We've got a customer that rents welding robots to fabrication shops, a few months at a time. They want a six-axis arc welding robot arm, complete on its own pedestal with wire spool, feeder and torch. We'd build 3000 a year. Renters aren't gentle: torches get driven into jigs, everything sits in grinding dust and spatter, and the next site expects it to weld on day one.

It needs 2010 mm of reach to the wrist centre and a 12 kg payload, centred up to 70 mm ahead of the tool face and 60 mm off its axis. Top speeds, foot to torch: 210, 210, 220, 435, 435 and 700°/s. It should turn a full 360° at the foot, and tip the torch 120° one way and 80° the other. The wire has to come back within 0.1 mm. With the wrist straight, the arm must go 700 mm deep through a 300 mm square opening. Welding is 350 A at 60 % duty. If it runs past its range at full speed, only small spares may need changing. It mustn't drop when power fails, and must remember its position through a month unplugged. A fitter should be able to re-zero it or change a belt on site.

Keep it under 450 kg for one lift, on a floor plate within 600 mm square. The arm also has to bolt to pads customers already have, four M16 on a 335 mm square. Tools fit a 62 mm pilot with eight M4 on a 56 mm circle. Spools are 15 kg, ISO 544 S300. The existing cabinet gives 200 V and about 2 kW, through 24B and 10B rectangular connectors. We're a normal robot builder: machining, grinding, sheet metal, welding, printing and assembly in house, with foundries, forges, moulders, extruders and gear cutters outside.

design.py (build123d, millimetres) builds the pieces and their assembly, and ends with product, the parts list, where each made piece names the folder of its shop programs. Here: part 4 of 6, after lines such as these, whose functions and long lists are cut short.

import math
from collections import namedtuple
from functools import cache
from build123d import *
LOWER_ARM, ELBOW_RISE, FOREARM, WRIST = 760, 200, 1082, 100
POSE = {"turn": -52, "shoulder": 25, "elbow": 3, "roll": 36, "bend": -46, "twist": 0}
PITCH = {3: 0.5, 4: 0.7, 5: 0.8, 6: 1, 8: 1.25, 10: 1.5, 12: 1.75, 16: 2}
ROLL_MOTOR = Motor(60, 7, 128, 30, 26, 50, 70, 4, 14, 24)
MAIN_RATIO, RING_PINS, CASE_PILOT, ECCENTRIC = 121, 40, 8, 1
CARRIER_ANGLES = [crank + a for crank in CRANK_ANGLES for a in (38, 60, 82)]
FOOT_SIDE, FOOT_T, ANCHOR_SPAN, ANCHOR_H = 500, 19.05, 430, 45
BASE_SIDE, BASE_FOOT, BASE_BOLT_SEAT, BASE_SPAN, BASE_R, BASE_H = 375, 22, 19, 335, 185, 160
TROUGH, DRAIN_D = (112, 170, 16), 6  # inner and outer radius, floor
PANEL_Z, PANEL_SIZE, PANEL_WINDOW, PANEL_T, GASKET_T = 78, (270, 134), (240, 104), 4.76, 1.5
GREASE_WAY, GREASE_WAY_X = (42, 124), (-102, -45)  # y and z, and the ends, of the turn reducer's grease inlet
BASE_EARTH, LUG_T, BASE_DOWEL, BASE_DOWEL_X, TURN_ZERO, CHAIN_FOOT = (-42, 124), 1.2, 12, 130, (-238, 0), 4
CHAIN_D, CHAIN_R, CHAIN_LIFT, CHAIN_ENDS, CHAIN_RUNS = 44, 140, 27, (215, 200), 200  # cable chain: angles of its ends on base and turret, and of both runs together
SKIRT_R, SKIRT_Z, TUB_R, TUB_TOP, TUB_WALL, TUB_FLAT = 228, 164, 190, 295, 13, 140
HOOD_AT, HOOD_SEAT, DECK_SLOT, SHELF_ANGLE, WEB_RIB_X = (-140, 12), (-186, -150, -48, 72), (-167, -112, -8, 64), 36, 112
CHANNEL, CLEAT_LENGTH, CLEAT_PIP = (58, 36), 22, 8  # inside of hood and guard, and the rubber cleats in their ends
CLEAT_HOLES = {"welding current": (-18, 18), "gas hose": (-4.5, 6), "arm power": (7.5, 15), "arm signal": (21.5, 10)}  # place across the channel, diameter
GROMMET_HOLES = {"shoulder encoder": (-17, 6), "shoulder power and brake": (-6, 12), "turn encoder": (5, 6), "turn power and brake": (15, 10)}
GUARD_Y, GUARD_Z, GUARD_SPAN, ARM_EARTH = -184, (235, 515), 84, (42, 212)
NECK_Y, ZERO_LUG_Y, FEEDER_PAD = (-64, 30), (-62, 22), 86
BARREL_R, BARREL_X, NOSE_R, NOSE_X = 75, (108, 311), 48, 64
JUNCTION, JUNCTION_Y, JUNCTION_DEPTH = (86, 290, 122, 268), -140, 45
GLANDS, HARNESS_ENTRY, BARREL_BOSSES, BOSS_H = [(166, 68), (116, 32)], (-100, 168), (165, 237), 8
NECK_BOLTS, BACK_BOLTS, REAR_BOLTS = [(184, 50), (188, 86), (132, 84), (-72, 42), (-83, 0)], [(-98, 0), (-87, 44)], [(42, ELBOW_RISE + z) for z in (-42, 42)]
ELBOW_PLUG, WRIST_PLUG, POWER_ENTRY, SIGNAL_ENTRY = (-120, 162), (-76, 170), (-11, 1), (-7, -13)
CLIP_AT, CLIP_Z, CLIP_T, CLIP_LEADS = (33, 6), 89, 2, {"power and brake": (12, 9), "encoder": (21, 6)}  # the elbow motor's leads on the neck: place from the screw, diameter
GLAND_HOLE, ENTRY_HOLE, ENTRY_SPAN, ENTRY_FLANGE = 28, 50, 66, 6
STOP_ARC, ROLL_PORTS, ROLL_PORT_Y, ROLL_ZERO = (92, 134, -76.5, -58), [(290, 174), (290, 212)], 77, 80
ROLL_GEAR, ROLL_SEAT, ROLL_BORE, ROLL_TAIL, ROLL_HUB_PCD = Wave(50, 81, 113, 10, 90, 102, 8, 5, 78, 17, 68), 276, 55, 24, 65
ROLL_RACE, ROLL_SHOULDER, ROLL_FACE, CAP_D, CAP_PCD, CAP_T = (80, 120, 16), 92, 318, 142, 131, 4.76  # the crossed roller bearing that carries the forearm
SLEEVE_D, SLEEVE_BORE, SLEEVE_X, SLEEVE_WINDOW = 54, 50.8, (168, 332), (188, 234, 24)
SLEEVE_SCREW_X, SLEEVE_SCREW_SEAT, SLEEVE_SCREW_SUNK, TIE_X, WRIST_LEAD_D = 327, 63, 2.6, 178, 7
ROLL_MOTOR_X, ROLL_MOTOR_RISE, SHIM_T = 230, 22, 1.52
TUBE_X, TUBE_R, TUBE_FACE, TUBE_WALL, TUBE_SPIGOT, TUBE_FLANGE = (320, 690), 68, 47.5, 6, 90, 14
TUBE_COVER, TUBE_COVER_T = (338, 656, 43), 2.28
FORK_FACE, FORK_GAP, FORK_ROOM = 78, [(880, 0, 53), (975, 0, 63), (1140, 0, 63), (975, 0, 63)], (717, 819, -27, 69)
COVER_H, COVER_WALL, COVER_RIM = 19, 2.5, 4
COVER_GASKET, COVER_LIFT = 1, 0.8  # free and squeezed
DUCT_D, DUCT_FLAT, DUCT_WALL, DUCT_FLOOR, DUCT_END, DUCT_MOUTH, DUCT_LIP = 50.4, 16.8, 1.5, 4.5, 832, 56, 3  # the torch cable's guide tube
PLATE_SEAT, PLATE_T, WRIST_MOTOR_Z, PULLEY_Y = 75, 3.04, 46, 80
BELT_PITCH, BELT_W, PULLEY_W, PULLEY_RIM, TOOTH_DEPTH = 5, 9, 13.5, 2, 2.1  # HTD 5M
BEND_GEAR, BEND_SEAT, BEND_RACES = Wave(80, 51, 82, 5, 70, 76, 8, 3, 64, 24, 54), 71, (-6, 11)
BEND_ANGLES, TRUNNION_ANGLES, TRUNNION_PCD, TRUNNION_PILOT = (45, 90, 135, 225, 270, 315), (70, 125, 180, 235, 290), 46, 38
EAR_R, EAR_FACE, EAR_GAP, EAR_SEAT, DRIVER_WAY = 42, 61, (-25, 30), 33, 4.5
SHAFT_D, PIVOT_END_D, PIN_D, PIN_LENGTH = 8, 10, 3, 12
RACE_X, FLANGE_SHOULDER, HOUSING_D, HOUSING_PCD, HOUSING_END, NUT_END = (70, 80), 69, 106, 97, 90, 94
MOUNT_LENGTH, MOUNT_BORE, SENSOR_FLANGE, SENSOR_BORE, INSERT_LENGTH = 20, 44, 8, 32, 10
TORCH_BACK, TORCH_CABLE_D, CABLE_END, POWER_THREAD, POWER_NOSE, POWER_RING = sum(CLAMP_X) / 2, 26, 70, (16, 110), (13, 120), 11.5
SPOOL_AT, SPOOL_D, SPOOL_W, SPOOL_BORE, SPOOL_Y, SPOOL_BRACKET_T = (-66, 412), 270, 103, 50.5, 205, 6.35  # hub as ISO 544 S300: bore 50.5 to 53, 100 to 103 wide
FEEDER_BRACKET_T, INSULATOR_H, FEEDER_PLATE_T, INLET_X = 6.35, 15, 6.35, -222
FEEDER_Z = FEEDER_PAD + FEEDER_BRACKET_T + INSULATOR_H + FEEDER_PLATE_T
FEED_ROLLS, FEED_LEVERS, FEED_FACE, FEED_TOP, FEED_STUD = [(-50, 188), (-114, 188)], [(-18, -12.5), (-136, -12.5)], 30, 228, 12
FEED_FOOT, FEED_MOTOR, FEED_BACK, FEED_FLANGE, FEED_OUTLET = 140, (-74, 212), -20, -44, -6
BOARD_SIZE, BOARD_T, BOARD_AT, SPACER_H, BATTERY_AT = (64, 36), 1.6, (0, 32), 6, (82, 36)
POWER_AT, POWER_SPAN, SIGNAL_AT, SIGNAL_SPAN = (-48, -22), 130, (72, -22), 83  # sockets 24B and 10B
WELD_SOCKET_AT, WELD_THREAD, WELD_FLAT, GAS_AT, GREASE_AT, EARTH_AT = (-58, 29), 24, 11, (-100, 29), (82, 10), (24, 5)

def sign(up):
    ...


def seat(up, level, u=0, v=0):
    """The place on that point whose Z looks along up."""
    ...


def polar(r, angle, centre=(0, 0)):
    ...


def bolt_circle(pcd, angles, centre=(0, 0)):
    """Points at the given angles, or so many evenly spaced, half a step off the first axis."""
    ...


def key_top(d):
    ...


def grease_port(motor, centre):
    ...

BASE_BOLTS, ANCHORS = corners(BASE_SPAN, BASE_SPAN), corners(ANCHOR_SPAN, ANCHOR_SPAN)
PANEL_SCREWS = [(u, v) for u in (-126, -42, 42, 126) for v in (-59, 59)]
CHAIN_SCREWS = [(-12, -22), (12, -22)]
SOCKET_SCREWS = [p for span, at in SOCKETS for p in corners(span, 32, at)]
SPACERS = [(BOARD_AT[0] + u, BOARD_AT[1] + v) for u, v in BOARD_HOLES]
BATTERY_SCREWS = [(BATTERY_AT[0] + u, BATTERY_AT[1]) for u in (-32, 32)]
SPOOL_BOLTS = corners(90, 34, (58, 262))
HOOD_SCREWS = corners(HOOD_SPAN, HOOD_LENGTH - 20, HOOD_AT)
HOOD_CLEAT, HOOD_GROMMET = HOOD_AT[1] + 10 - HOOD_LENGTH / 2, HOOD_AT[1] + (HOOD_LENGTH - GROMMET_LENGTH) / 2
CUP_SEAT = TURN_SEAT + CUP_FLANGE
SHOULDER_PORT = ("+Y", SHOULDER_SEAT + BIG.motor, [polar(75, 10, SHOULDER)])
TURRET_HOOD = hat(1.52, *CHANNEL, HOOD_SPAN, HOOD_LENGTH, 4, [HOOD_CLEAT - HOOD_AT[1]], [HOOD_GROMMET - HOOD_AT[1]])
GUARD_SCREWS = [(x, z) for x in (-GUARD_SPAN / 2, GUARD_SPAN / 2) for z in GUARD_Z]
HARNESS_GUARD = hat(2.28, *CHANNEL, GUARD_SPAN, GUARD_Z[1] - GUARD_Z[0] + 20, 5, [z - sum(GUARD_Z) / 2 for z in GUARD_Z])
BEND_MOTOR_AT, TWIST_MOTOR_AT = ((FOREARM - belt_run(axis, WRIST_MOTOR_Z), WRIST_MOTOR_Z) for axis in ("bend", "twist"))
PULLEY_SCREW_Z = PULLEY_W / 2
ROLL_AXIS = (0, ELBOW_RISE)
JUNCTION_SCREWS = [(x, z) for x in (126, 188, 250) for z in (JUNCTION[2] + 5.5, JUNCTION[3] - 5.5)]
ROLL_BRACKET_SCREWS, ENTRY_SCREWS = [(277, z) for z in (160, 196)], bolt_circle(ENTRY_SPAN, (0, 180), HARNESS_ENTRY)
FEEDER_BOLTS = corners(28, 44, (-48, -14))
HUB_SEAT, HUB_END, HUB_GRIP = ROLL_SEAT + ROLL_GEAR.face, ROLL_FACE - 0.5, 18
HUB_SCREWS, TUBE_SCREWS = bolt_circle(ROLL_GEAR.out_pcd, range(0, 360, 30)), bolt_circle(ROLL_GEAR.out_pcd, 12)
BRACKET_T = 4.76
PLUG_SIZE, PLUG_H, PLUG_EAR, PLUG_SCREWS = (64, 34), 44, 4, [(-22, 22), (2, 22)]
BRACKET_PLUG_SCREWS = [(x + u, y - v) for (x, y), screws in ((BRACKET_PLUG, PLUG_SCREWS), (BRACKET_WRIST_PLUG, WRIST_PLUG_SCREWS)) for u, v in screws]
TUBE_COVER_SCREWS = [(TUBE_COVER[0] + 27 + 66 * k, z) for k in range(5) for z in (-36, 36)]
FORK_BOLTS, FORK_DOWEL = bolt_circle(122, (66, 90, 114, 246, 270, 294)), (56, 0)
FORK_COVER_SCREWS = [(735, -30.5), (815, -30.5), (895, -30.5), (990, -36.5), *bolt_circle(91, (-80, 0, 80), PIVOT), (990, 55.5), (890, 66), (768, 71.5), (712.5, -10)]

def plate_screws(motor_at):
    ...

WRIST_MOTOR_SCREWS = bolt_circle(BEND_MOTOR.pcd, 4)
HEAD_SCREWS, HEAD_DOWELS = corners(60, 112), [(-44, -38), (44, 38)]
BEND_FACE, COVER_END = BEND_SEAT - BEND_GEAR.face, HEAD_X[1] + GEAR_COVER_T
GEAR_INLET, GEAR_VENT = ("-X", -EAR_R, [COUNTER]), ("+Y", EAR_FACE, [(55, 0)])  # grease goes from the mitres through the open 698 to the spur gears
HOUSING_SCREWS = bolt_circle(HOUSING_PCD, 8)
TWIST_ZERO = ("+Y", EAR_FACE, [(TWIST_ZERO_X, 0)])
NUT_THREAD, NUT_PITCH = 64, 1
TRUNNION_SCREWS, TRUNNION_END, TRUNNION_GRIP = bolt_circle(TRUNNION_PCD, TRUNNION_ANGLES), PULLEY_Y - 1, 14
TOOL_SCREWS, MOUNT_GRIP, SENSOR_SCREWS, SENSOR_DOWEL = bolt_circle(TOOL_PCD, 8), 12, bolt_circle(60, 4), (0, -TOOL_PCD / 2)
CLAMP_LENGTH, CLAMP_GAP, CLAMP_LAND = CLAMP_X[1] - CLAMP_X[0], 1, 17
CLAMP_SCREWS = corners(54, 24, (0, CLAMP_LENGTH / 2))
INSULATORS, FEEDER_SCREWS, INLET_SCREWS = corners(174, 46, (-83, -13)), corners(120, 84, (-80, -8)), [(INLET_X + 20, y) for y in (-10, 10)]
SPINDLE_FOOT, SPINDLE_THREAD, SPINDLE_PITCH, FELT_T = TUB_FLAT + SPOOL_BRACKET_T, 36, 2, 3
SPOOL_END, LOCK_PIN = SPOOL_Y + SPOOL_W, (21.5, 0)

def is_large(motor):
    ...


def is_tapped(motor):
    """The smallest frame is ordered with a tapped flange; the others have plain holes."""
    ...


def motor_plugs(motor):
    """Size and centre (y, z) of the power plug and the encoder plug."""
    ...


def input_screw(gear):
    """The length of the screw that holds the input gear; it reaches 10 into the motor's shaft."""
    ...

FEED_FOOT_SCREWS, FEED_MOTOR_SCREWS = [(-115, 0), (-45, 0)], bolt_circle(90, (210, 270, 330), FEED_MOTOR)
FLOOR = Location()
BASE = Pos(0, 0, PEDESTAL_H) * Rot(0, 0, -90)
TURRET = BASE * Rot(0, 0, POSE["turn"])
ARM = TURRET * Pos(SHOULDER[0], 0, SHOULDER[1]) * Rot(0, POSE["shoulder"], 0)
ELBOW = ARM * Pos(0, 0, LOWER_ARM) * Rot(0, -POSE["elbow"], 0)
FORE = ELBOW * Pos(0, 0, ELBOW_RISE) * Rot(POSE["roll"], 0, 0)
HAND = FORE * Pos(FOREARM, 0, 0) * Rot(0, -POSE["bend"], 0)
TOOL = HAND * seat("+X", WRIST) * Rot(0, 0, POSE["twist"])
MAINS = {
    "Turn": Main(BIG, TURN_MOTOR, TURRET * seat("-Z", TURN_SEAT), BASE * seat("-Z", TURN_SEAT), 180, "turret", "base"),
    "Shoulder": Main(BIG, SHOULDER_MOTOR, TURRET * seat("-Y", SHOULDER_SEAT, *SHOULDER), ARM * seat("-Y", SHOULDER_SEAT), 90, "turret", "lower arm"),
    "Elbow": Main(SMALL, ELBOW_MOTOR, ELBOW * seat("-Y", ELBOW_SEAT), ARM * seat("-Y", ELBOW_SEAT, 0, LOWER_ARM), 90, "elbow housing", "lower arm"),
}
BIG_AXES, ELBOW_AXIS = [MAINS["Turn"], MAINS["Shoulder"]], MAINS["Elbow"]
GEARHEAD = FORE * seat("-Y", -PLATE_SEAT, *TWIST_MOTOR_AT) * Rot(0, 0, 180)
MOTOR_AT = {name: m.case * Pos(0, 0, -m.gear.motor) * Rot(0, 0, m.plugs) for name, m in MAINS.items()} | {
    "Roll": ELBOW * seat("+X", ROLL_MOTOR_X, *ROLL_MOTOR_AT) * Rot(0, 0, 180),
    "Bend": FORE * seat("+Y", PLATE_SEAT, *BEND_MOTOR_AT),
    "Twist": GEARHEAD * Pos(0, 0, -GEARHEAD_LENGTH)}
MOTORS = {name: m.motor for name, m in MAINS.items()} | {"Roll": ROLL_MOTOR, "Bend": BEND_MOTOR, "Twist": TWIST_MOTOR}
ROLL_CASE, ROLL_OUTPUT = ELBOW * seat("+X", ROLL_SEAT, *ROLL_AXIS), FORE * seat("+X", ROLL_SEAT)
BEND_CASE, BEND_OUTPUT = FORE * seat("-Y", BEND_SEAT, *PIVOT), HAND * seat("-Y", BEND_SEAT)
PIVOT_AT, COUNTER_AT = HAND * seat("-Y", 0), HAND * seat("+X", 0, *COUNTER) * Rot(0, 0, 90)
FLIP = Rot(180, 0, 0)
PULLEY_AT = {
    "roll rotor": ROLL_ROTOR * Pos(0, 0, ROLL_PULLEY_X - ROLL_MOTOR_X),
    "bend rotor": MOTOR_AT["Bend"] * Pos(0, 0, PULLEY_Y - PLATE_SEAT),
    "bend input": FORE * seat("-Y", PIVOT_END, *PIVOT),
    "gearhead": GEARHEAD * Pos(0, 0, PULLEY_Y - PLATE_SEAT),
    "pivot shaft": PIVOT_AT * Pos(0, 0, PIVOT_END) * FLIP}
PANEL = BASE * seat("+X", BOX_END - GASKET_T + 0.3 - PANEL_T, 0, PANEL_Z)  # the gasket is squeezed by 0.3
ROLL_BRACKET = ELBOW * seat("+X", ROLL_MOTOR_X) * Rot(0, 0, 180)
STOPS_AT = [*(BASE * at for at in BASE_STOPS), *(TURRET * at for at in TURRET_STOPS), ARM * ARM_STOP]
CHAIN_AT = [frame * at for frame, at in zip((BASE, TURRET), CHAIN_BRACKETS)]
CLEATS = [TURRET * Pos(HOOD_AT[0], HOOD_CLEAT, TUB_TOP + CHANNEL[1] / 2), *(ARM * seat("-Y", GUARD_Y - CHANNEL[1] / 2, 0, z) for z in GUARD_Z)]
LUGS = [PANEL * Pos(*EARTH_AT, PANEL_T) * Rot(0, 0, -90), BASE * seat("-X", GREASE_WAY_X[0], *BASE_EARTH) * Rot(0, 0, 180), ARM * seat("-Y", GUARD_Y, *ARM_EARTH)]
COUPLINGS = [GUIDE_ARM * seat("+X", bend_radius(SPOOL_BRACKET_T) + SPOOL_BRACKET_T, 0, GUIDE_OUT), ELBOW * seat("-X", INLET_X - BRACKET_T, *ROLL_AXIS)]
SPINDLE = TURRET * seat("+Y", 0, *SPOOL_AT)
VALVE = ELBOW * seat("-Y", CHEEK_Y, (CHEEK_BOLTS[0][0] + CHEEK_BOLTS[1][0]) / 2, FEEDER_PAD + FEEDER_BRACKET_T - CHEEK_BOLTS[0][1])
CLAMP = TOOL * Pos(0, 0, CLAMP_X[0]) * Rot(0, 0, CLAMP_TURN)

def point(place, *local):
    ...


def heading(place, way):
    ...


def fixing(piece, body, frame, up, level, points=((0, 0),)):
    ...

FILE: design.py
def main_fixings(name, axis, case_screw, carrier_screw, motor_screw):
    gear, motor = axis.gear, axis.motor
    motor_side = axis.case * FLIP if name == "Turn" else axis.case
    port = ("+Z", gear.motor) if name == "Turn" else ("-Z", -gear.motor)
    back = gear.face + gear.web
    return {
        f"{name} case": fixing(case_screw, axis.case_body, axis.case, "+Z", gear.flange_t, bolt_circle(gear.pcd, gear.screws)),
        f"{name} carrier": fixing(carrier_screw, axis.carrier_body, axis.carrier, "+Z", back, bolt_circle(gear.out_pcd, CARRIER_ANGLES)),
        f"{name} motor": fixing(motor_screw, axis.case_body, MOTOR_AT[name], "-Z", -motor.flange, bolt_circle(motor.pcd, 4)),
        f"{name} input": fixing(f"Cap screw M6x{input_screw(gear)}", f"{name.lower()} rotor", axis.case, "+Z", input_screw(gear) - 10),
        f"{name} grease": fixing("Grease plug", axis.case_body, motor_side, *port, [grease_port(motor, (0, 0))]),
        f"{name} vent": fixing("Grease hose stud", "base", BASE, "-X", GREASE_WAY_X[0], [GREASE_WAY]) if name == "Turn" else fixing("Grease plug", axis.carrier_body, axis.carrier, "+Z", back)}


FIXINGS = {
    **main_fixings("Turn", MAINS["Turn"], "Cap screw M10x55", "Cap screw M12x40", "Cap screw M8x25"),
    **main_fixings("Shoulder", MAINS["Shoulder"], "Cap screw M10x40", "Cap screw M12x40", "Cap screw M8x25"),
    **main_fixings("Elbow", ELBOW_AXIS, "Cap screw M6x35", "Cap screw M10x35", "Cap screw M6x20"),
    "anchors": fixing("Nut M16", "base", FLOOR, "+Z", FOOT_T, ANCHORS),
    "base": fixing("Hex bolt M16x35", "base", BASE, "+Z", BASE_BOLT_SEAT, BASE_BOLTS),
    "connector plate": fixing("Cap screw M5x12", "base", PANEL, "-Z", 0, PANEL_SCREWS),
    "socket": fixing("Cap screw M4x8", "base", PANEL, "-Z", -4, SOCKET_SCREWS),
    "weld socket": fixing("Thin nut M24", "base", PANEL, "+Z", PANEL_T, [WELD_SOCKET_AT]),
    "couplings": fixing("Thin nut M12", "base", PANEL, "+Z", PANEL_T, [GAS_AT, GREASE_AT]),
    **{f"{what} earth": fixing("Cap screw M5x8", body, at, "+Z", LUG_T) for what, body, at in zip(("plate", "base", "arm"), ("base", "base", "lower arm"), LUGS)},
    **{f"{body} chain": fixing("Button screw M5x12", body, at, "+Z", CHAIN_FOOT, CHAIN_SCREWS) for body, at in zip(("base", "turret"), CHAIN_AT)},
    "board": fixing("Cap screw M3x12", "base", PANEL, "+Z", PANEL_T + SPACER_H + BOARD_T, SPACERS),
    "battery": fixing("Cap screw M3x6", "base", PANEL, "+Z", PANEL_T + 3, BATTERY_SCREWS),
    "second shoulder port": fixing("Grease plug", "turret", TURRET, *SHOULDER_PORT),
    "hood": fixing("Cap screw M4x12", "turret", TURRET, "+Z", TUB_TOP + TURRET_HOOD.t, HOOD_SCREWS),
    "spool bracket": fixing("Hex bolt M10x20", "turret", TURRET, "+Y", SPINDLE_FOOT, SPOOL_BOLTS),
    "spindle": fixing("Cap screw M16x35", "turret", SPINDLE, "-Z", TUB_FLAT),
    "guide coupling": fixing("Thin nut M12", "turret", COUPLINGS[0], "-Z", -SPOOL_BRACKET_T),
    "guard": fixing("Cap screw M5x10", "lower arm", ARM, "-Y", GUARD_Y - HARNESS_GUARD.t, GUARD_SCREWS),
    "roll case": fixing("Cap screw M5x20", "elbow housing", ROLL_CASE, "+Z", ROLL_GEAR.flange_t, bolt_circle(ROLL_GEAR.pcd, ROLL_GEAR.screws)),
    "roll hub": fixing("Cap screw M3x20", "roll input", ROLL_CASE, "-Z", -ROLL_TAIL - PULLEY_W, bolt_circle(ROLL_HUB_PCD, 4)),
    "roll cap": fixing("Button screw M5x16", "elbow housing", ELBOW, "+X", BARREL_X[1] + CAP_T, bolt_circle(CAP_PCD, 12, ROLL_AXIS)),
    "roll grease": fixing("Cap screw M6x6", "elbow housing", ELBOW, "+Y", ROLL_PORT_Y, ROLL_PORTS),
    "neck blanks": fixing("Cap screw M6x12", "elbow housing", ELBOW, "+Y", NECK_Y[1] - 2, NECK_BOLTS),
    "back blanks": ("Cap screw M6x6", "elbow housing", [ELBOW * seat("-X", x, 0, z) for x, z in BACK_BOLTS]),
    "rear blanks": fixing("Cap screw M6x6", "elbow housing", ELBOW, "-X", BARREL_X[0] + 1, REAR_BOLTS),
    "harness grommet": fixing("Cap screw M4x14", "elbow housing", ELBOW, "-X", JUNCTION[0] - ENTRY_FLANGE, ENTRY_SCREWS),
    "lead clip": fixing("Cap screw M5x10", "elbow housing", ELBOW, "+Z", CLIP_Z + CLIP_T, [CLIP_AT]),
    "roll motor": fixing("Cap screw M4x12", "elbow housing", MOTOR_AT["Roll"], "-Z", -ROLL_MOTOR.flange, bolt_circle(ROLL_MOTOR.pcd, 4)),
    "elbow plug": fixing("Cap screw M4x8", "elbow housing", ROLL_BRACKET, "-Z", -PLUG_EAR, BRACKET_PLUG_SCREWS),
    "roll bracket": fixing("Cap screw M5x16", "elbow housing", ELBOW, "-Y", JUNCTION_Y - SHIM_T - BRACKET_T, ROLL_BRACKET_SCREWS),
    "junction cover": fixing("Cap screw M4x12", "elbow housing", ELBOW, "-Y", JUNCTION_Y - COVER_LIFT - COVER_RIM, JUNCTION_SCREWS),
    "feeder bracket": fixing("Cap screw M6x14", "elbow housing", ELBOW, "+Z", FEEDER_PAD + FEEDER_BRACKET_T, FEEDER_BOLTS),
    "insulators": fixing("Insulator", "elbow housing", ELBOW, "+Z", FEEDER_PAD + FEEDER_BRACKET_T, INSULATORS),
    "feeder plate": fixing("Cap screw M6x14", "elbow housing", ELBOW, "+Z", FEEDER_Z, INSULATORS),
    "feeder": fixing("Cap screw M6x12", "elbow housing", ELBOW, "+Z", FEEDER_Z + 6, FEEDER_SCREWS),
    "feeder body": fixing("Cap screw M6x20", "elbow housing", ELBOW, "-Z", FEED_FOOT - 11, FEED_FOOT_SCREWS),
    "feeder motor": fixing("Cap screw M5x30", "elbow housing", ELBOW, "-Y", FEED_FLANGE, FEED_MOTOR_SCREWS),
    "feed rolls": fixing("Feeder knob", "elbow housing", ELBOW, "+Y", FEED_FACE, FEED_ROLLS),
    "feed pressure": fixing("Feeder lever", "elbow housing", ELBOW, "+Z", FEED_TOP, FEED_LEVERS),
    "inlet post": fixing("Cap screw M6x12", "elbow housing", ELBOW, "+Z", FEEDER_Z + BRACKET_T, INLET_SCREWS),
    "inlet coupling": fixing("Thin nut M12", "elbow housing", COUPLINGS[1], "-Z", -BRACKET_T),
    "valve": fixing("Hex bolt M8x16", "elbow housing", VALVE, "-Z", -FEEDER_BRACKET_T, bolt_circle(45, (0, 180))),
    "roll output": fixing("Cap screw M4x25", "forearm", FORE, "+X", HUB_SEAT + HUB_GRIP, HUB_SCREWS),
    "tube washers": fixing("Washer M5", "forearm", FORE, "+X", SLEEVE_X[1], TUBE_SCREWS),
    "tube": fixing("Cap screw M5x25", "forearm", FORE, "+X", SLEEVE_X[1] + 1, TUBE_SCREWS),
    "sleeve": fixing("Cap screw M6x40", "forearm", FORE, "-Z", -SLEEVE_SCREW_SEAT, [(SLEEVE_SCREW_X, 0)]),
    "fork": fixing("Cap screw M6x25", "forearm", FORE, "-X", TUBE_X[1] - TUBE_FLANGE, FORK_BOLTS),
    **{f"forearm cover {up}": fixing("Button screw M3x10", "forearm", FORE, up, sign(up) * (TUBE_FACE + COVER_LIFT + TUBE_COVER_T), TUBE_COVER_SCREWS) for up in ("+Y", "-Y")},
    **{f"fork cover {up}": fixing("Cap screw M3x12", "forearm", FORE, up, sign(up) * (FORK_FACE + COVER_LIFT + COVER_RIM), FORK_COVER_SCREWS) for up in ("+Y", "-Y")},
    "bend motor": fixing("Button screw M4x8", "forearm", MOTOR_AT["Bend"], "+Z", PLATE_T, WRIST_MOTOR_SCREWS),
    "twist motor": fixing("Button screw M4x8", "forearm", GEARHEAD, "+Z", PLATE_T, WRIST_MOTOR_SCREWS),
    "bend plate": fixing("Button screw M4x10", "forearm", FORE, "+Y", PLATE_SEAT + PLATE_T, plate_screws(BEND_MOTOR_AT)),
    "twist plate": fixing("Button screw M4x10", "forearm", FORE, "-Y", -PLATE_SEAT - PLATE_T, plate_screws(TWIST_MOTOR_AT)),
    "bend case": fixing("Cap screw M3x12", "forearm", BEND_CASE, "-Z", -BEND_GEAR.flange_t, bolt_circle(BEND_GEAR.pcd, BEND_GEAR.screws)),
    "bend output": fixing("Cap screw M4x25", "wrist", HAND, "-Y", EAR_SEAT, bolt_circle(BEND_GEAR.out_pcd, BEND_ANGLES)),
    "trunnion": fixing("Cap screw M3x20", "wrist", PIVOT_AT, "+Z", EAR_FACE + TRUNNION_GRIP, TRUNNION_SCREWS),
    "gear cover": fixing("Cap screw M4x20", "wrist", HAND, "+X", COVER_END, HEAD_SCREWS),
    "bearing housing": fixing("Cap screw M3x20", "wrist", HAND, "+X", HOUSING_END - 5, HOUSING_SCREWS),
    "gear inlet": fixing("Grease plug M6", "wrist", HAND, *GEAR_INLET),
    "gear vent": fixing("Grease plug M6", "wrist", HAND, *GEAR_VENT),
    "zero plug": fixing("Set screw M5x5", "wrist", HAND, *TWIST_ZERO),
    "torch mount": fixing("Cap screw M4x20", "flange", TOOL, "+Z", MOUNT_GRIP, TOOL_SCREWS),
    "inserts": fixing("Threaded insert", "flange", TOOL, "+Z", MOUNT_LENGTH - INSERT_LENGTH, SENSOR_SCREWS),
    "shock sensor": fixing("Cap screw M5x16", "flange", TOOL, "+Z", MOUNT_LENGTH + SENSOR_FLANGE, SENSOR_SCREWS),
    "clamp": fixing("Cap screw M5x30", "flange", CLAMP, "+Y", CLAMP_LAND, CLAMP_SCREWS),
    **{f"{body} pulley": fixing("Set screw M3x6", body, at, "+X", key_top({"roll rotor": ROLL_MOTOR.shaft, "pivot shaft": PIVOT_END_D}.get(body, SHAFT_D)) + 6, [(0, PULLEY_SCREW_Z)])
       for body, at in PULLEY_AT.items()},
}


def fitted(piece, shape):
    return [at * shape for name, _, places in FIXINGS.values() if name == piece for at in places]


def copies(role):
    piece, _, places = FIXINGS[role]
    earlier = list(FIXINGS)[:list(FIXINGS).index(role)]
    first = sum(len(FIXINGS[other][2]) for other in earlier if FIXINGS[other][0] == piece)
    return [f"{piece}-{first + k + 1}" for k in range(len(places))]


def one(*pieces):
    """Copies' names; a piece without a number means its first copy."""
    return [p if p.startswith("@") or p.rpartition("-")[2].isdigit() else p + "-1" for p in pieces]


def several(piece, count, first=1):
    return [f"{piece}-{first + k}" for k in range(count)]


def motor_case(name):
    seal = [f"{name} motor seal"] if is_large(MOTORS[name]) else []
    return one(f"{name} stator", f"{name} brake", f"{name} encoder", *seal)


def motor_unit(name):
    return motor_case(name) + one(f"{name} rotor")


def reducer_names(name):
    """The copies of a cycloidal reducer that stay with its case, those that turn with its carrier, and its input gear."""
    size, k = ("Elbow", 1) if name == "Elbow" else ("Main", 1 + (name == "Shoulder"))
    case = [f"{size} reducer case-{k}", f"{size} reducer seal-{k}", *several(f"{size} reducer bearing", 2, 2 * k - 1)]
    carrier = [f"{size} reducer carrier-{k}", f"{size} first disc-{k}", f"{size} second disc-{k}", *several(f"{size} crank", 3, 3 * k - 2)]
    return case, carrier, f"{size} input gear-{k}"


def o_rings(name):
    size, k = ("Elbow", 1) if name == "Elbow" else ("Main", 1 + (name == "Shoulder"))
    return f"{size} motor O ring-{k}", f"{size} carrier O ring-{k}", f"{size} case O ring-{k}"


# ================================================================ cables
FRAMES = {"base": BASE, "turret": TURRET, "lower arm": ARM, "elbow housing": ELBOW, "forearm": FORE, "wrist": HAND, "flange": TOOL}


def via(body, *stations, frame=None):
    """Points of a cable on one body, each (x, y, z, dx, dy, dz) in that body's frame."""
    frame = frame or FRAMES[body]
    return [[body, point(frame, *s[:3]), heading(frame, Vector(s[3:]).normalized())] for s in stations]


def round_axis_1(r, z, angles, turning):
    return [(*polar(r, a), z, *polar(1, a + 90 * turning), 0) for a in angles]


def into_plug(body, name, which, side, out=False):
    """side: +1 or -1 across the motor, 0 from its front."""
    size, y, z = motor_plugs(MOTORS[name])[which]
    return via(body, (side * size / 2, y + 2, z, side if out else -side, 0, 0) if side else (0, y + 2, z + size / 2, 0, 0, -1), frame=MOTOR_AT[name])


def cable(name, d, *runs, finish="black rubber"):
    return {"name": name, "d": d, "finish": finish, "through": [station for run in runs for station in run]}


def at_elbow_plug(y, z, way=-1, plug=ELBOW_PLUG):
    return (ROLL_MOTOR_X - PLUG_H, plug[0] + y, plug[1] + z, way, 0, 0)


def wrist_lead(name, k, *ending):
    """Power, brake and encoder cores of a wrist motor: from the wrist plug in one slack turn round the guide tube, under the tie,
    in through the sleeve's window and along the guide tube's flat."""
    x, y, top, flat = 8 * k, 3.6 - 7.2 * k, (SLEEVE_D + WRIST_LEAD_D) / 2, DUCT_FLAT + WRIST_LEAD_D / 2
    coil = via("elbow housing", at_elbow_plug(x - 4, 4, plug=WRIST_PLUG), (146 + x, -56 + k, 194, -0.3, 0.5, 0.9), (140 + x, 0, 252, -0.1, 1, 0),
               (131 + x, 46, 200, -0.1, 0, -1), (127 + x, -2, 146, 0, -1, 0), (126 + x, -46, 196, 0.15, 0.4, 1.3))
    run = via("forearm", (TIE_X - 3, y, top, 1, 0, 0), (SLEEVE_WINDOW[0], y, top + 0.5, 1, 0, 0), *((along, y, flat, 1, 0, 0) for along in (SLEEVE_WINDOW[1] - 4, 340, 640)), *ending)
    return cable(f"{name} motor lead", WRIST_LEAD_D, coil, run, into_plug("forearm", name, 0, 0 if name == "Twist" else -1))


def elbow_lead(what, k, entry, over, *ending):
    """From the elbow plug out through the grommet, and through the clip across the top of the neck to the motor. No part of the lower arm comes round so far."""
    u, d = CLIP_LEADS[what]
    clip = [(CLIP_AT[0] + u, CLIP_AT[1] + v, CLIP_Z + CLIP_T + d / 2, 0, 1, 0) for v in (-7, 16)]
    run = via("elbow housing", at_elbow_plug(18 + 8 * k, 11), *through_entry(*entry, -1), over, *clip, *ending)
    return cable(f"elbow {what}", d, run, into_plug("elbow housing", "Elbow", k, 1))


def wrist_branch(what, d, entry, y):
    """The wrist motors' cores leave their arm line inside the junction box."""
    return cable(f"wrist {what} branch", d, via("elbow housing", through_entry(*entry)[1], at_elbow_plug(y, -4, 1, WRIST_PLUG)))


def through_chain(out=0, up=0):
    """Along the trough's floor, over the rolling fold and back under the turret, at this place in the cable chain."""
    r, low, high = CHAIN_R + out, TROUGH[2] + CHAIN_LIFT - up, CUP_SEAT - CHAIN_LIFT + up
    fold = (CHAIN_RUNS + sum(CHAIN_ENDS) + POSE["turn"]) / 2
    lower, upper = ([a + (b - a) * k / 4 for k in range(5)] for a, b in ((CHAIN_ENDS[0], fold), (fold - POSE["turn"], CHAIN_ENDS[1])))
    nose = polar(r, fold + math.degrees((high - low) / 2 / CHAIN_R))
    return via("base", *round_axis_1(r, low, lower, 1), (*nose, (low + high) / 2, 0, 0, 1)) + via("turret", *round_axis_1(r, high, upper, -1))


def from_plate(at, u=0, v=0, z=14):
    return via("base", (at[0] + u, at[1] + v, z, 0, 0, 1), frame=PANEL)


def arm_line(name, start, place, *ending, finish="black rubber"):
    """Unbroken from the connector plate: through the chain, up to the hood's cleat, in a free loop past the shoulder, and up under the guard.
    The loop past the elbow is long enough to stand off the lower arm when the forearm is folded right back."""
    u, d = CLEAT_HOLES[name]
    x, z, y, half = HOOD_AT[0] + u, TUB_TOP + CHANNEL[1] / 2, GUARD_Y - CHANNEL[1] / 2, CLEAT_LENGTH / 2
    turret = via("turret", (x, 36, 248, 0, 0, 1), *((x, HOOD_CLEAT + v, z, 0, -1, 0) for v in (half, -half)),
                 (-55 + 0.3 * u, -200 + 0.6 * u, 335 - 0.8 * u, 1, -0.55, 0.2), (66 + 0.8 * u, -228, 399 - 0.7 * u, 0.7, 0, 0.8))
    arm = via("lower arm", (u, -220, 60, 0, 0.1, 1), (u, y, GUARD_Z[0] - half, 0, 0, 1), (u, y, GUARD_Z[1] + half, 0, 0, 1), (u - 48, -240, 700, -0.35, -0.2, 1))
    return cable(name, d, start, through_chain(*place), turret, arm, via("elbow housing", (u - 72, -220 - 0.4 * u, 120, 0.2, 0.55, 1)), *ending, finish=finish)


def motor_lead(name, what, start, place, *ending):
    """Unbroken from the connector plate: through the chain, up the deck's slot and through the hood's grommet to a motor on the turret."""
    lead = f"{name.lower()} {what}"
    u, d = GROMMET_HOLES[lead]
    run = via("turret", *((HOOD_AT[0] + u, HOOD_GROMMET, z, 0, 0, 1) for z in (250, TUB_TOP + CHANNEL[1] + 3)), *ending)
    return cable(lead, d, start, through_chain(*place), run, into_plug("turret", name, what == "encoder", 1 if name == "Turn" else -1))


def through_entry(y, z, way=1):
    return [(x, HARNESS_ENTRY[0] + y, HARNESS_ENTRY[1] + z, way, 0, 0) for x in (JUNCTION[0] - 12, JUNCTION[0] + 10)[::way]]


def through_neck(gland, aside=0):
    return [(GLANDS[gland][0] + aside, y, GLANDS[gland][1], 0, 1, 0) for y in (22, 44)]


def welding_lines():
    """The 95 mm2 current cable and the gas hose go past the elbow plug."""
    current = arm_line("welding current", from_plate(WELD_SOCKET_AT, z=16), (10, 0),
                       via("elbow housing", *through_entry(12, -5), (167, -44, 130, 0.4, 0.5, -1.1), (153, -35, 62, -1, 0.2, -1), *through_neck(1, -3),
                           (97, 112, 79, -0.3, 0.3, 1), (51, 89, 162, -1, -0.7, 1), (16, 16, 200, 0, -1, 0)))
    gas = arm_line("gas hose", from_plate(GAS_AT, z=16) + via("base", (-190, -66, 48, 1, 0.3, -0.7)), (8, 13.5),
                   via("elbow housing", *through_entry(6, -16), (176, -60, 138, 0.8, 1, -0.2), (175, -25, 79, -0.4, 0.3, -1), *through_neck(1, 9),
                       (125, 76, 66, 0, 0, 1), (60, 46, 103, -1, -0.2, 0), (-50, 52, 92, -1, 0, -0.2), (-96, 30, 64, -1, -0.6, -0.3)),
                   via("elbow housing", (42, 0, 17, -1, 0, 0), frame=VALVE), finish="light grey plastic")
    return [current, gas]


def torch_lines():
    """The torch cable twists along its length with roll and twist. Held only at its ends, it slides in the guide tube and swings in the flange's bore;
    its bow between the prongs is long enough for bends of three diameters over the whole range. The shock sensor's pair runs inside its jacket as far as the flange."""
    def run(y):
        return (via("elbow housing", (56, y, ELBOW_RISE, 1, 0, 0))
                + via("forearm", *((155 + 96 * k, y + 9 * (-1) ** k, -4, 1, 0, 0) for k in range(7)), (DUCT_END, y, -2, 1, 0, 0.2), (900, y, 34, 1, 0, 0.7), (990, y, 68, 1, 0, 0))
                + via("wrist", (-31, y, 16, 1, 0, 0), (37, y, 7, 1, 0, -0.15)))

    return [cable("torch cable", TORCH_CABLE_D, run(0), via("flange", (0, 0, MOUNT_LENGTH, 0, 0, 1), (0, 0, CABLE_END, 0, 0, 1))),
            cable("shock sensor lead", 3, run(10), via("flange", (10, 0, -20, 0, 0, 1), (19, 0, MOUNT_LENGTH, 0, 0, 1)))]


def earth_leads():
    lug = lambda body, k: via(body, (0, -18, 3, 0, 1, 0), frame=LUGS[k])
    return [cable("plate earth", 4, from_plate(POWER_AT, 30, 2), via("base", (-24, -8, 27, -0.2, 1, 0), (-14, 5, 12, 0.8, 0.2, -0.6), frame=PANEL), lug("base", 0), finish="green plastic"),
            cable("base earth", 4, from_plate(POWER_AT, 50), via("base", (-134, -24, 82, 1, -0.5, 0.3)), lug("base", 1), finish="green plastic"),
            cable("lower arm earth", 3, via("lower arm", (CLEAT_HOLES["arm power"][0], -220, 60, 0, 0.1, 1)), lug("lower arm", 2), finish="green plastic")]

def cables():
    return [
        # A rotary cable chain, whose links stop against sagging, carries all lines through axis 1; it is drawn as one round cable
        cable("cable chain", CHAIN_D, through_chain(), finish="black plastic"),
        *[cable(f"battery {pole}", 1.6, via("base", (55, 35 + v, 12, -1, 0, 0), (42, 34 + v, 22, -1, 0, 0.8), (30, 32 + v, 28, -1, 0, 0), (20, 32 + v, 18, 0, 0, -1), frame=PANEL),
                finish=f"{colour} plastic") for pole, colour, v in (("plus", "red", 1.25), ("minus", "black", -1.25))],
        cable("encoder backup lead", 3, via("base", (-20, 32, 18, 0, 0, 1), (-6, 22, 34, 0.8, -0.6, 0), (36, -6, 34, 0.8, -0.6, 0), (48, -14, 14, 0, 0, -1), frame=PANEL)),
        *earth_leads(),
        cable("grease hose", 6, from_plate(GREASE_AT, z=16), via("base", (GREASE_WAY_X[0] - 20, *GREASE_WAY, 1, 0, 0))),
        motor_lead("Turn", "power and brake", from_plate(POWER_AT, 38, -8), (-11.5, -7.5), (-86, 62, 377, 1, 0.2, 0)),
        motor_lead("Turn", "encoder", from_plate(SIGNAL_AT, -4) + via("base", (-188, 3, 42, 1, -1, -0.2)), (-3.5, -2), (-96, 54, 398, 1, 0, 0.45)),
        motor_lead("Shoulder", "power and brake", from_plate(POWER_AT, 10, -8), (-1, -12.5), (-112, 88, 384, 1, 0.7, 0), (10, 110, 356, 1, 0, 0), (75, 104, 420, 0, 0, 1)),
        motor_lead("Shoulder", "encoder", from_plate(SIGNAL_AT, -18, -8) + via("base", (-180, -26, 71, 0.8, -1, 0.1)), (9, -13.5),
                   (-122, 98, 380, 1, 0.7, 0), (20, 126, 354, 1, 0, 0), (89, 136, 430, 0, 0.15, 1)),
        arm_line("arm power", from_plate(POWER_AT, -12, -6), (-3, 11.5), via("elbow housing", *through_entry(*POWER_ENTRY), at_elbow_plug(6, 5, 1))),
        arm_line("arm signal", from_plate(SIGNAL_AT, 14), (-13.5, 3), via("elbow housing", *through_entry(*SIGNAL_ENTRY), at_elbow_plug(14, -10, 1))),
        wrist_branch("power", 6, POWER_ENTRY, -4),
        wrist_branch("signal", 5, SIGNAL_ENTRY, 4),
        elbow_lead("power and brake", 0, (9, 11), (40, -72, 167, -0.5, 1, -0.6), (10, 78, 84, -1, 0.6, -0.3)),
        elbow_lead("encoder", 1, (17, 8), (49, -66, 157, -0.2, 0.7, -0.7), (22, 92, 84, -1, 0.8, -0.3)),
        *[cable(f"roll {what}", 6, via("elbow housing", at_elbow_plug(-18, 11 - 11 * k)), into_plug("elbow housing", "Roll", k, 1))
          for k, what in enumerate(("power and brake", "encoder"))],
        wrist_lead("Twist", 0, (712, 4, 21, 1, 0, 0)),
        wrist_lead("Bend", 1, (700, -12, 21, 1, -0.1, 0)),
        *[cable(f"{name} encoder pigtail", 4, into_plug("forearm", name, 0, side, True),
                via("forearm", (side * 20, 24, (motor_plugs(MOTORS[name])[0][2] + motor_plugs(MOTORS[name])[1][2]) / 2, 0, 0, -1), frame=MOTOR_AT[name]),
                into_plug("forearm", name, 1, side)) for name, side in (("Twist", -1), ("Bend", 1))],
        *torch_lines(),
        *welding_lines(),
        cable("gas to the torch", 6, via("elbow housing", (-42, 0, 17, -1, 0, 0), frame=VALVE),
              via("elbow housing", (-236, -14, 62, 0, -1, 0), (-190, -70, 96, 1, -0.3, 0.7), (-60, -46, 151, 1, 0.05, 0.1), (14, -46, 184, 1, 0.3, 0.5), (36, -12, 200, 0, 1, 0))),
        cable("feeder lead", 7, via("elbow housing", (212, -88, 152, 0, 1, 0), (201, -36, 125, -0.5, 0.6, -1), (181, -11, 91, -0.5, 0.5, -1), *through_neck(0),
                                    (140, 66, 100, -0.8, 0, 0.7), (64, 20, 128, -0.8, -0.7, 0.2), (14, -34, 170, -0.4, -0.4, 1), (-34, -62, 212, -1, 0, 0))),
        cable("gas valve lead", 4, via("elbow housing", (-114, -62, 212, -1, 0, 0), (-152, -62, 170, -0.3, 0, -1), (-166, -62, 90, -0.1, 0, -1)),
              via("elbow housing", (0, 0, 80, 0, 0, -1), (0, 0, 48, 0, 0, -1), frame=VALVE)),
        # 2 m long: its couplings are never more than 1640 apart.
        cable("wire conduit", 9, via("turret", (0, 0, 70, 0, 0, 1), frame=COUPLINGS[0]),
              via("turret", (-580, -56, 790, -0.2, -0.9, 0.4), (-532, -362, 958, 0.5, -0.65, 0.6), (-370, -446, 1138, 1, 0, 1)),
              via("elbow housing", (-562, -205, 5, 0.45, 0.7, 0.55)), via("elbow housing", (0, 0, 70, 0, 0, -1), frame=COUPLINGS[1])),
        cable("wire off the spool", 1.2, via("turret", (-150, 240, 322, -0.8, -0.1, 0.6)), via("turret", (0, 0, -16, 0, 0, 1), frame=COUPLINGS[0]), finish="copper"),
        cable("wire into the feeder", 5, via("elbow housing", (INLET_X + 13, *ROLL_AXIS, 1, 0, 0), (-176, *ROLL_AXIS, 1, 0, 0))),
    ]


# ================================================================ order of assembly
def put(pieces, frame, way, travel):
    return {"put": one(*pieces) if isinstance(pieces, list) else one(pieces), "from": heading(frame, way), "travel": travel}


def screw_in(*roles):
    lengths = [FIXINGS[role][0].rpartition("x")[2] for role in roles]
    return [put(copies(role), FIXINGS[role][2][0], "+Z", int(n) + 1 if n.isdigit() else 45) for role, n in zip(roles, lengths)]


def moved_in(names, frame, *moves):
    return {"put": one(*names), "path": [heading(frame, Vector(move)) for move in moves]}


def group(name, *parts):
    return {"group": name, "steps": [step for part in parts for step in (part if isinstance(part, list) else [part])]}


def start(*pieces):
    return {"put": one(*pieces)}


def main_motor_steps(name):
    at = MOTOR_AT[name]
    return [group(f"{name} motor", start(*motor_unit(name)), put(reducer_names(name)[2], at, "+Z", 50), screw_in(f"{name} input")),
            put(o_rings(name)[0], at, "-Z", 20), *screw_in(f"{name} grease"), put(f"@{name} motor", at, "-Z", 110), *screw_in(f"{name} motor")]


def reducer_in(name):
    case, carrier, _ = reducer_names(name)
    return [put(o_rings(name)[2], MAINS[name].case, "+Z", 70), put(case + carrier, MAINS[name].case, "+Z", 70)]


def pulley_on(piece, body, way):
    return [put(piece, PULLEY_AT[body], way, 20), put(copies(f"{body} pulley"), PULLEY_AT[body], "+X", 20)]


def belts_on(*names):
    # The belts are endless: each is slipped slack over its pulleys' open sides and then tensioned
    return {"put": [f"{name} belt-1" for name in names], "in_place": "threaded"}


def race(name, k=1):
    return [f"{name} inner ring-{k}", f"{name} outer ring-{k}"]


def pads_on(*numbers):
    return put([f"Stop pad-{k}" for k in numbers], STOPS_AT[numbers[0] - 1], "+Z", 20)


def cleats_on(*numbers):
    return [put([f"Cable cleat-{2 * k - half}" for k in numbers], CLEATS[numbers[0] - 1], "+Z", 30) for half in (1, 0)]


def order():
    turn_drive = group("turn drive", start("Motor cup"), reducer_in("Turn"), main_motor_steps("Turn"))
    turret = group("turret", start("Turret"), turn_drive, put("@turn drive", TURRET, "-Z", 290), put("Chain bracket-2", TURRET, "-Z", 60), screw_in("Turn case", "turret chain"), pads_on(3, 4))
    base = group("base", start("Base"), put([o_rings("Turn")[1], "Stop dog"], BASE, "+Z", 40), put("Dog pivot", BASE, "+Z", 40), pads_on(1, 2),
                 put("Chain bracket-1", BASE, "+Z", 150), screw_in("base chain"), put([*copies("Turn vent"), "Earth lug-2"], BASE, "-X", 210), put(copies("base earth"), BASE, "-X", 210),
                 turret, put("@turret", BASE, "+Z", 60), screw_in("Turn carrier"))
    plate = group("connector plate", start("Connector plate"), put(["Robot socket", "Signal socket", "Weld socket", "Gas coupling", "Grease nipple"], PANEL, "-Z", 25),
                  screw_in("socket", "weld socket", "couplings"), put([*several("Spacer", 4), "Battery", "Earth lug"], PANEL, "+Z", 20), put("Battery board", PANEL, "+Z", 20),
                  screw_in("board", "battery", "plate earth"))
    arm = group("lower arm", start("Lower arm"), put([o_rings("Shoulder")[1], o_rings("Elbow")[1]], ARM, "+Y", 60), pads_on(5))
    roll_hub = group("roll hub", start("Roll hub"), put(race("Roll bearing"), FORE, "+X", 30))
    tail = group("tail bush", start("Tail bush"), put(race("Sleeve bearing"), FORE, "-X", 30))
    roll_reducer = group("roll reducer", start("Roll reducer case", "Roll flexspline", "Roll wave generator", *several("Roll input bearing", 2)), put("Pulley 48", ELBOW, "-X", 20),
                         screw_in("roll hub"))
    roll_motor = group("roll motor", start("Roll motor bracket"), put(["Harness plug", "Wrist plug"], ELBOW, "-X", 20), screw_in("elbow plug"), put(motor_unit("Roll"), ELBOW, "-X", 60),
                       screw_in("roll motor"), pulley_on("Pulley 30", "roll rotor", "+Z"))
    elbow = group("elbow", start("Elbow housing"), reducer_in("Elbow"), screw_in("Elbow case"), main_motor_steps("Elbow"), roll_reducer, put("@roll reducer", ELBOW, "+X", 100),
                  screw_in("roll case"), roll_hub, put("@roll hub", ELBOW, "+X", 30), put("Roll bearing cap", ELBOW, "+X", 20), screw_in("roll cap", "roll output", "roll grease"),
                  roll_motor, put("@roll motor", ELBOW, "-Y", 100), belts_on("Roll"), put("Belt shim", ELBOW, "+X", 30), screw_in("roll bracket"),
                  put(several("Gland", 2), ELBOW, "+Y", 20), put("Harness grommet", ELBOW, "-X", 20), put("Lead clip", ELBOW, "+Z", 20),
                  screw_in("harness grommet", "lead clip", "neck blanks", "back blanks", "rear blanks"))
    output = group("flange", start("Gear cover"), put(race("Flange bearing"), HAND, "+X", 20), put("Shim 16", HAND, "-X", 20), put("Hollow flange", HAND, "-X", 50),
                   put("Ring nut", HAND, "+X", 30), put("Bearing housing", HAND, "+X", 40), screw_in("bearing housing"), put(["Flange seal", "Dowel 4x12-3"], HAND, "+X", 30))
    counter = group("countershaft", start("Countershaft"), put("Pinion", HAND, "+X", 30), put(race("Bearing 698"), HAND, "-X", 30), put(race("Bearing 688"), HAND, "+X", 20))
    wrist = group("wrist", start("Wrist body"), put(["Wave washer 19", "Rear seal"], HAND, "+X", 50), put(["Wave washer 13", "Mitre gear-1"], HAND, "-Y", 50),
                  counter, put("@countershaft", HAND, "+X", 60), put(several("Dowel 4x12", 2), HAND, "+X", 20),
                  output, put("@flange", HAND, "+X", 40), screw_in("gear cover", "gear inlet", "gear vent", "zero plug"), put("Cable bush", HAND, "-X", 100))
    pivot = group("pivot shaft", start("Pivot shaft"), put(race("Bearing 698", 2), HAND, "+Y", 60), put("Mitre gear-2", HAND, "+Y", 50), put(race("Bearing 686"), HAND, "+Y", 20))
    trunnion = group("trunnion", start("Trunnion"), put([*race("Support bearing"), "Shim 19"], HAND, "+Y", 30), pivot, put("@pivot shaft", HAND, "+Y", 50),
                     put("Pivot seal", HAND, "-Y", 30), put("Key", PIVOT_AT, "+X", 40))
    bend_motor = group("bend motor", start(*motor_unit("Bend")), put("Motor plate-1", FORE, "+Y", 30), screw_in("bend motor"), pulley_on("Pulley 20-1", "bend rotor", "+Z"))
    twist_motor = group("twist motor", start(*motor_unit("Twist"), "Gearhead case", "Gearhead output"), put("Motor plate-2", FORE, "-Y", 30), screw_in("twist motor"),
                        pulley_on("Pulley 20-3", "gearhead", "+Z"))
    fork = group("fork", start("Fork"), wrist, put("@wrist", HAND, "+X", 130),
                 put(["Bend reducer case", "Bend flexspline", "Bend wave generator", *several("Bend input bearing", 2)], FORE, "+Y", 45), screw_in("bend case"),
                 *[moved_in([name], HAND, (0, -32, 0), (-90, 0, 0)) for name in copies("bend output")],
                 trunnion, put("@trunnion", FORE, "-Y", 60), screw_in("trunnion"), pulley_on("Pulley 20-2", "bend input", "-Z"), pulley_on("Pulley 40", "pivot shaft", "-Z"),
                 bend_motor, put("@bend motor", FORE, "+Y", 150), screw_in("bend plate"), twist_motor, put("@twist motor", FORE, "-Y", 170), screw_in("twist plate"),
                 belts_on("Bend", "Twist"), put("Dowel 6x16", FORE, "-X", 20))
    spool_holder = group("spool holder", start("Spool bracket"), put("Spool spindle", TURRET, "+Y", 20), screw_in("spindle"), put("Conduit coupling-1", COUPLINGS[0], "+Z", 25),
                         screw_in("guide coupling"), put("Spring pin", TURRET, "+Y", 40))
    feeder = group("feeder", start("Feeder body"), put("Feeder base", ELBOW, "-Z", 20), put("Feeder motor", ELBOW, "-Y", 20), put("Feeder outlet", ELBOW, "+X", 20),
                   screw_in("feeder body", "feeder motor"))
    feeder_bracket = group("feeder bracket", start("Feeder bracket"), put("Gas valve", ELBOW, "-Z", 60), screw_in("valve"))
    mount = group("torch mount", start("Torch mount"), screw_in("inserts"), put("Dowel 4x12-4", TOOL, "+Z", 20))
    cable_end = group("cable end", start("Power pin", "Power pin boot"), put("Power pin O ring", TOOL, "+Z", 20))
    torch = group("torch", start(*TORCH), cable_end, put("@cable end", TOOL, "-Z", 30))
    return group(
        "robot", start("Pedestal foot"), put("Pedestal column", FLOOR, "+Z", 30), put("Pedestal top", FLOOR, "+Z", 30),
        put([*several("Anchor", 4), *several("Dowel 12x24", 2)], FLOOR, "+Z", 30), screw_in("anchors"),
        base, put("@base", FLOOR, "+Z", 40), *[moved_in([name], BASE, (0, 0, 44), (x / 4, y / 4, 0)) for name, (x, y) in zip(copies("base"), BASE_BOLTS)],
        put("Connector gasket", BASE, "-X", 20), plate, put("@connector plate", BASE, "-X", 40), screw_in("connector plate"),
        reducer_in("Shoulder"), screw_in("Shoulder case", "second shoulder port"), main_motor_steps("Shoulder"),
        arm, put("@lower arm", ARM, "-Y", 80), screw_in("Shoulder carrier", "Shoulder vent"),
        elbow, put("@elbow", ARM, "+Y", 60), screw_in("Elbow carrier", "Elbow vent"), put("Forearm tube", FORE, "+X", 30), screw_in("tube washers", "tube"),
        put("Roll sleeve", FORE, "-X", 280), {"put": one("Window edging"), "in_place": "threaded"}, {"put": one("Cable tie"), "in_place": "tied"},
        tail, put("@tail bush", FORE, "-X", 40), put("Sleeve seal", FORE, "-X", 30), fork, put("@fork", FORE, "+X", 30),
        moved_in(copies("fork")[:3], FORE, (-26, 0, 0), (0, 0, 40)), moved_in(copies("fork")[3:], FORE, (-26, 0, 0), (0, 0, -40)),
        put("Guide tube", FORE, "-X", 780), put(copies("sleeve"), FORE, "-Z", 50), put("Sleeve plug", FORE, "-X", 20), put("Guide bush", FORE, "+X", 40),
        cleats_on(1), put("Hood grommet", FLOOR, "+Z", 30), put("Turret hood", FLOOR, "+Z", 50), screw_in("hood"),
        cleats_on(2, 3), put(["Harness guard", "Earth lug-3"], ARM, "-Y", 40), screw_in("guard", "arm earth"),
        put("Junction gasket", ELBOW, "-Y", 30), put(["Forearm gasket-1", "Fork gasket-1"], FORE, "+Y", 30), put(["Forearm gasket-2", "Fork gasket-2"], FORE, "-Y", 30),
        put("Junction cover", ELBOW, "-Y", 30), screw_in("junction cover"), put(["Forearm cover-1", "Left fork cover"], FORE, "+Y", 30),
        put(["Forearm cover-2", "Right fork cover"], FORE, "-Y", 30), screw_in("forearm cover +Y", "forearm cover -Y", "fork cover +Y", "fork cover -Y"),
        feeder_bracket, put("@feeder bracket", ELBOW, "+Z", 90), screw_in("feeder bracket", "insulators"), put("Feeder plate", ELBOW, "+Z", 20), screw_in("feeder plate"),
        feeder, put("@feeder", ELBOW, "+Z", 30), put("Inlet post", ELBOW, "+Z", 20), screw_in("feeder", "feed rolls", "feed pressure", "inlet post"), put("Conduit coupling-2", ELBOW, "-X", 25),
        moved_in(copies("inlet coupling"), ELBOW, (16, 0, 0), (0, 0, 40)),
        spool_holder, put("@spool holder", TURRET, "+Y", 40), screw_in("spool bracket"), [put(f"Brake {part}", TURRET, "+Y", 140) for part in ("spring", "shim", "washer")],
        put(["Spool", "Wire coil"], TURRET, "+Y", 140), put("Lock washer", TURRET, "+Y", 30), put("Spool nut", TURRET, "+Y", 30),
        mount, put("@torch mount", TOOL, "+Z", 20), screw_in("torch mount"), put("Shock sensor", TOOL, "+Z", 30), screw_in("shock sensor"), put("Clamp saddle", CLAMP, "-Y", 30),
        torch, put("@torch", TOOL, "+Z", 70), put("Clamp cap", CLAMP, "+Y", 30), screw_in("clamp"))["steps"]


# ================================================================ the lists of the product
FEEDER = one("Feeder base", "Feeder body", "Feeder motor", "Feeder outlet")
TORCH = one("Torch body", "Torch core", "Torch neck", "Torch nozzle")
BLUE, BLACK = "#1c6fe0 paint", "black paint"


def made_pieces():
    kinds = [
        ("mild steel S235", BLACK, ["Pedestal column", "Spool bracket", "Feeder bracket", "Inlet post"]),
        ("mild steel S235", "grey paint", ["Pedestal foot", "Pedestal top"]),
        ("mild steel S235", "zinc steel", ["Connector plate", "Roll motor bracket", "Motor plate", "Feeder plate", "Stop dog"]),
        ("mild steel S235", BLUE, ["Roll bearing cap"]),
        ("steel DC01", "zinc steel", ["Belt shim", "Lock washer"]),
        ("steel DC01", BLUE, ["Turret hood", "Harness guard"]),
        ("ductile iron", BLUE, ["Base", "Turret", "Lower arm"]),
        ("aluminium A356", BLUE, ["Elbow housing", "Forearm tube", "Fork", "Wrist body"]),
        ("aluminium A380", BLUE, ["Junction cover", "Left fork cover", "Right fork cover"]),
        ("aluminium 5052-H32", BLUE, ["Forearm cover"]),
        ("aluminium 6061-T6", BLUE, ["Gear cover"]),
        ("aluminium 6061-T6", "aluminium", ["Pulley 20", "Pulley 30", "Pulley 40", "Pulley 48", "Roll sleeve", "Spool spindle"]),
        ("aluminium 6063-T6", "aluminium", ["Clamp cap", "Clamp saddle", "Guide tube"]),
        ("steel C45", "steel", ["Motor cup", "Trunnion", "Roll hub", "Tail bush"]),
        ("steel C45", BLUE, ["Bearing housing"]),
        ("alloy steel 42CrMo4", "blackened steel", ["Hollow flange", "Countershaft", "Pivot shaft", "Ring nut"]),
        ("phenolic laminate", "#2b2320 plastic", ["Torch mount"]),
        ("acetal (POM)", "black plastic", ["Spool nut"]),
        ("rubber NBR", "black rubber", ["Connector gasket", "Junction gasket", "Forearm gasket", "Fork gasket", "Guide bush", "Sleeve plug", "Cable cleat", "Hood grommet"]),
        ("TPU", "black rubber", ["Stop pad"]),
        ("FR4", "green plastic", ["Battery board"])]
    pieces = {name: {"folder": name.lower().replace(" ", "_"), "material": material, "finish": finish} for material, finish, names in kinds for name in names}
    pieces["Hollow flange"]["threads"] = threads(NUT_THREAD, RACE_X[1] + 2.65, NUT_END, male=True, pitch=NUT_PITCH)
    pieces["Ring nut"]["threads"] = threads(NUT_THREAD, RACE_X[1], NUT_END, pitch=NUT_PITCH)
    pieces["Spool spindle"]["threads"] = threads(SPINDLE_THREAD, SPOOL_END + 5, SPOOL_END + 20, male=True, pitch=SPINDLE_PITCH)
    pieces["Spool nut"]["threads"] = threads(SPINDLE_THREAD, SPOOL_END, SPOOL_END + 22, pitch=SPINDLE_PITCH)
    return pieces


def threads(d, start, end, points=((0, 0),), male=False, pitch=None):
    return [{"male": male, "d": d, "pitch": pitch or PITCH[d], "from": [*p, start], "to": [*p, end]} for p in points]


def unit(name, *parts):
    """The pieces of something bought, each (piece, grams, finish) and its threads, if it has any."""
    return {piece: {"bought": name, "grams": grams, "finish": finish} | ({"threads": more[0]} if more and more[0] else {}) for piece, grams, finish, *more in parts}


def soft(piece, name, grams, material="rubber NBR"):
    return {piece: {"bought": name, "grams": grams, "material": material, "finish": "black rubber"}}


def wave_washer(piece, sizes, grams):
    return {piece: {"bought": f"wave spring washer {sizes}", "grams": grams, "finish": "steel", "flexible": True}}


def motor_pieces(name, rating, grams, *more):
    motor = MOTORS[name]
    flange = threads(motor.screw, 0, -motor.flange, bolt_circle(motor.pcd, 4)) if is_tapped(motor) and not more else []
    shaft = threads(6, motor.shaft_length, motor.shaft_length - 14) if is_large(motor) else []
    bought = f"AC servomotor 200 V {rating} with {'shaft oil seal, ' if is_large(motor) else ''}24 V brake and absolute encoder"
    seal = soft(f"{name} motor seal", bought, 6, "rubber FKM") if is_large(motor) else {}
    return unit(bought, (f"{name} stator", grams * 0.6, BLACK, flange), (f"{name} rotor", grams * 0.2, "steel", shaft),
                (f"{name} brake", grams * 0.15, BLACK), (f"{name} encoder", grams * 0.05, "black plastic"), *more) | seal


def cycloid_pieces(size, gear, rating, grams):
    holes = threads(gear.out_screw, gear.face, gear.face - 20, bolt_circle(gear.out_pcd, CARRIER_ANGLES))
    shares = [("reducer case", 0.28), ("first disc", 0.08), ("second disc", 0.08), ("crank", 0.025), ("reducer bearing", 0.045), ("input gear", 0.02)]
    return unit(f"two-stage cycloidal reducer {MAIN_RATIO}:1, {rating} N m, with main bearings", (f"{size} reducer carrier", grams * 0.37, "steel", holes),
                (f"{size} reducer seal", grams * 0.005, "black rubber"), *((f"{size} {part}", grams * share, "steel") for part, share in shares))


def race_pieces(piece, name, grams):
    return unit(name, (f"{piece} inner ring", grams * 0.35, "steel"), (f"{piece} outer ring", grams * 0.65, "steel"))
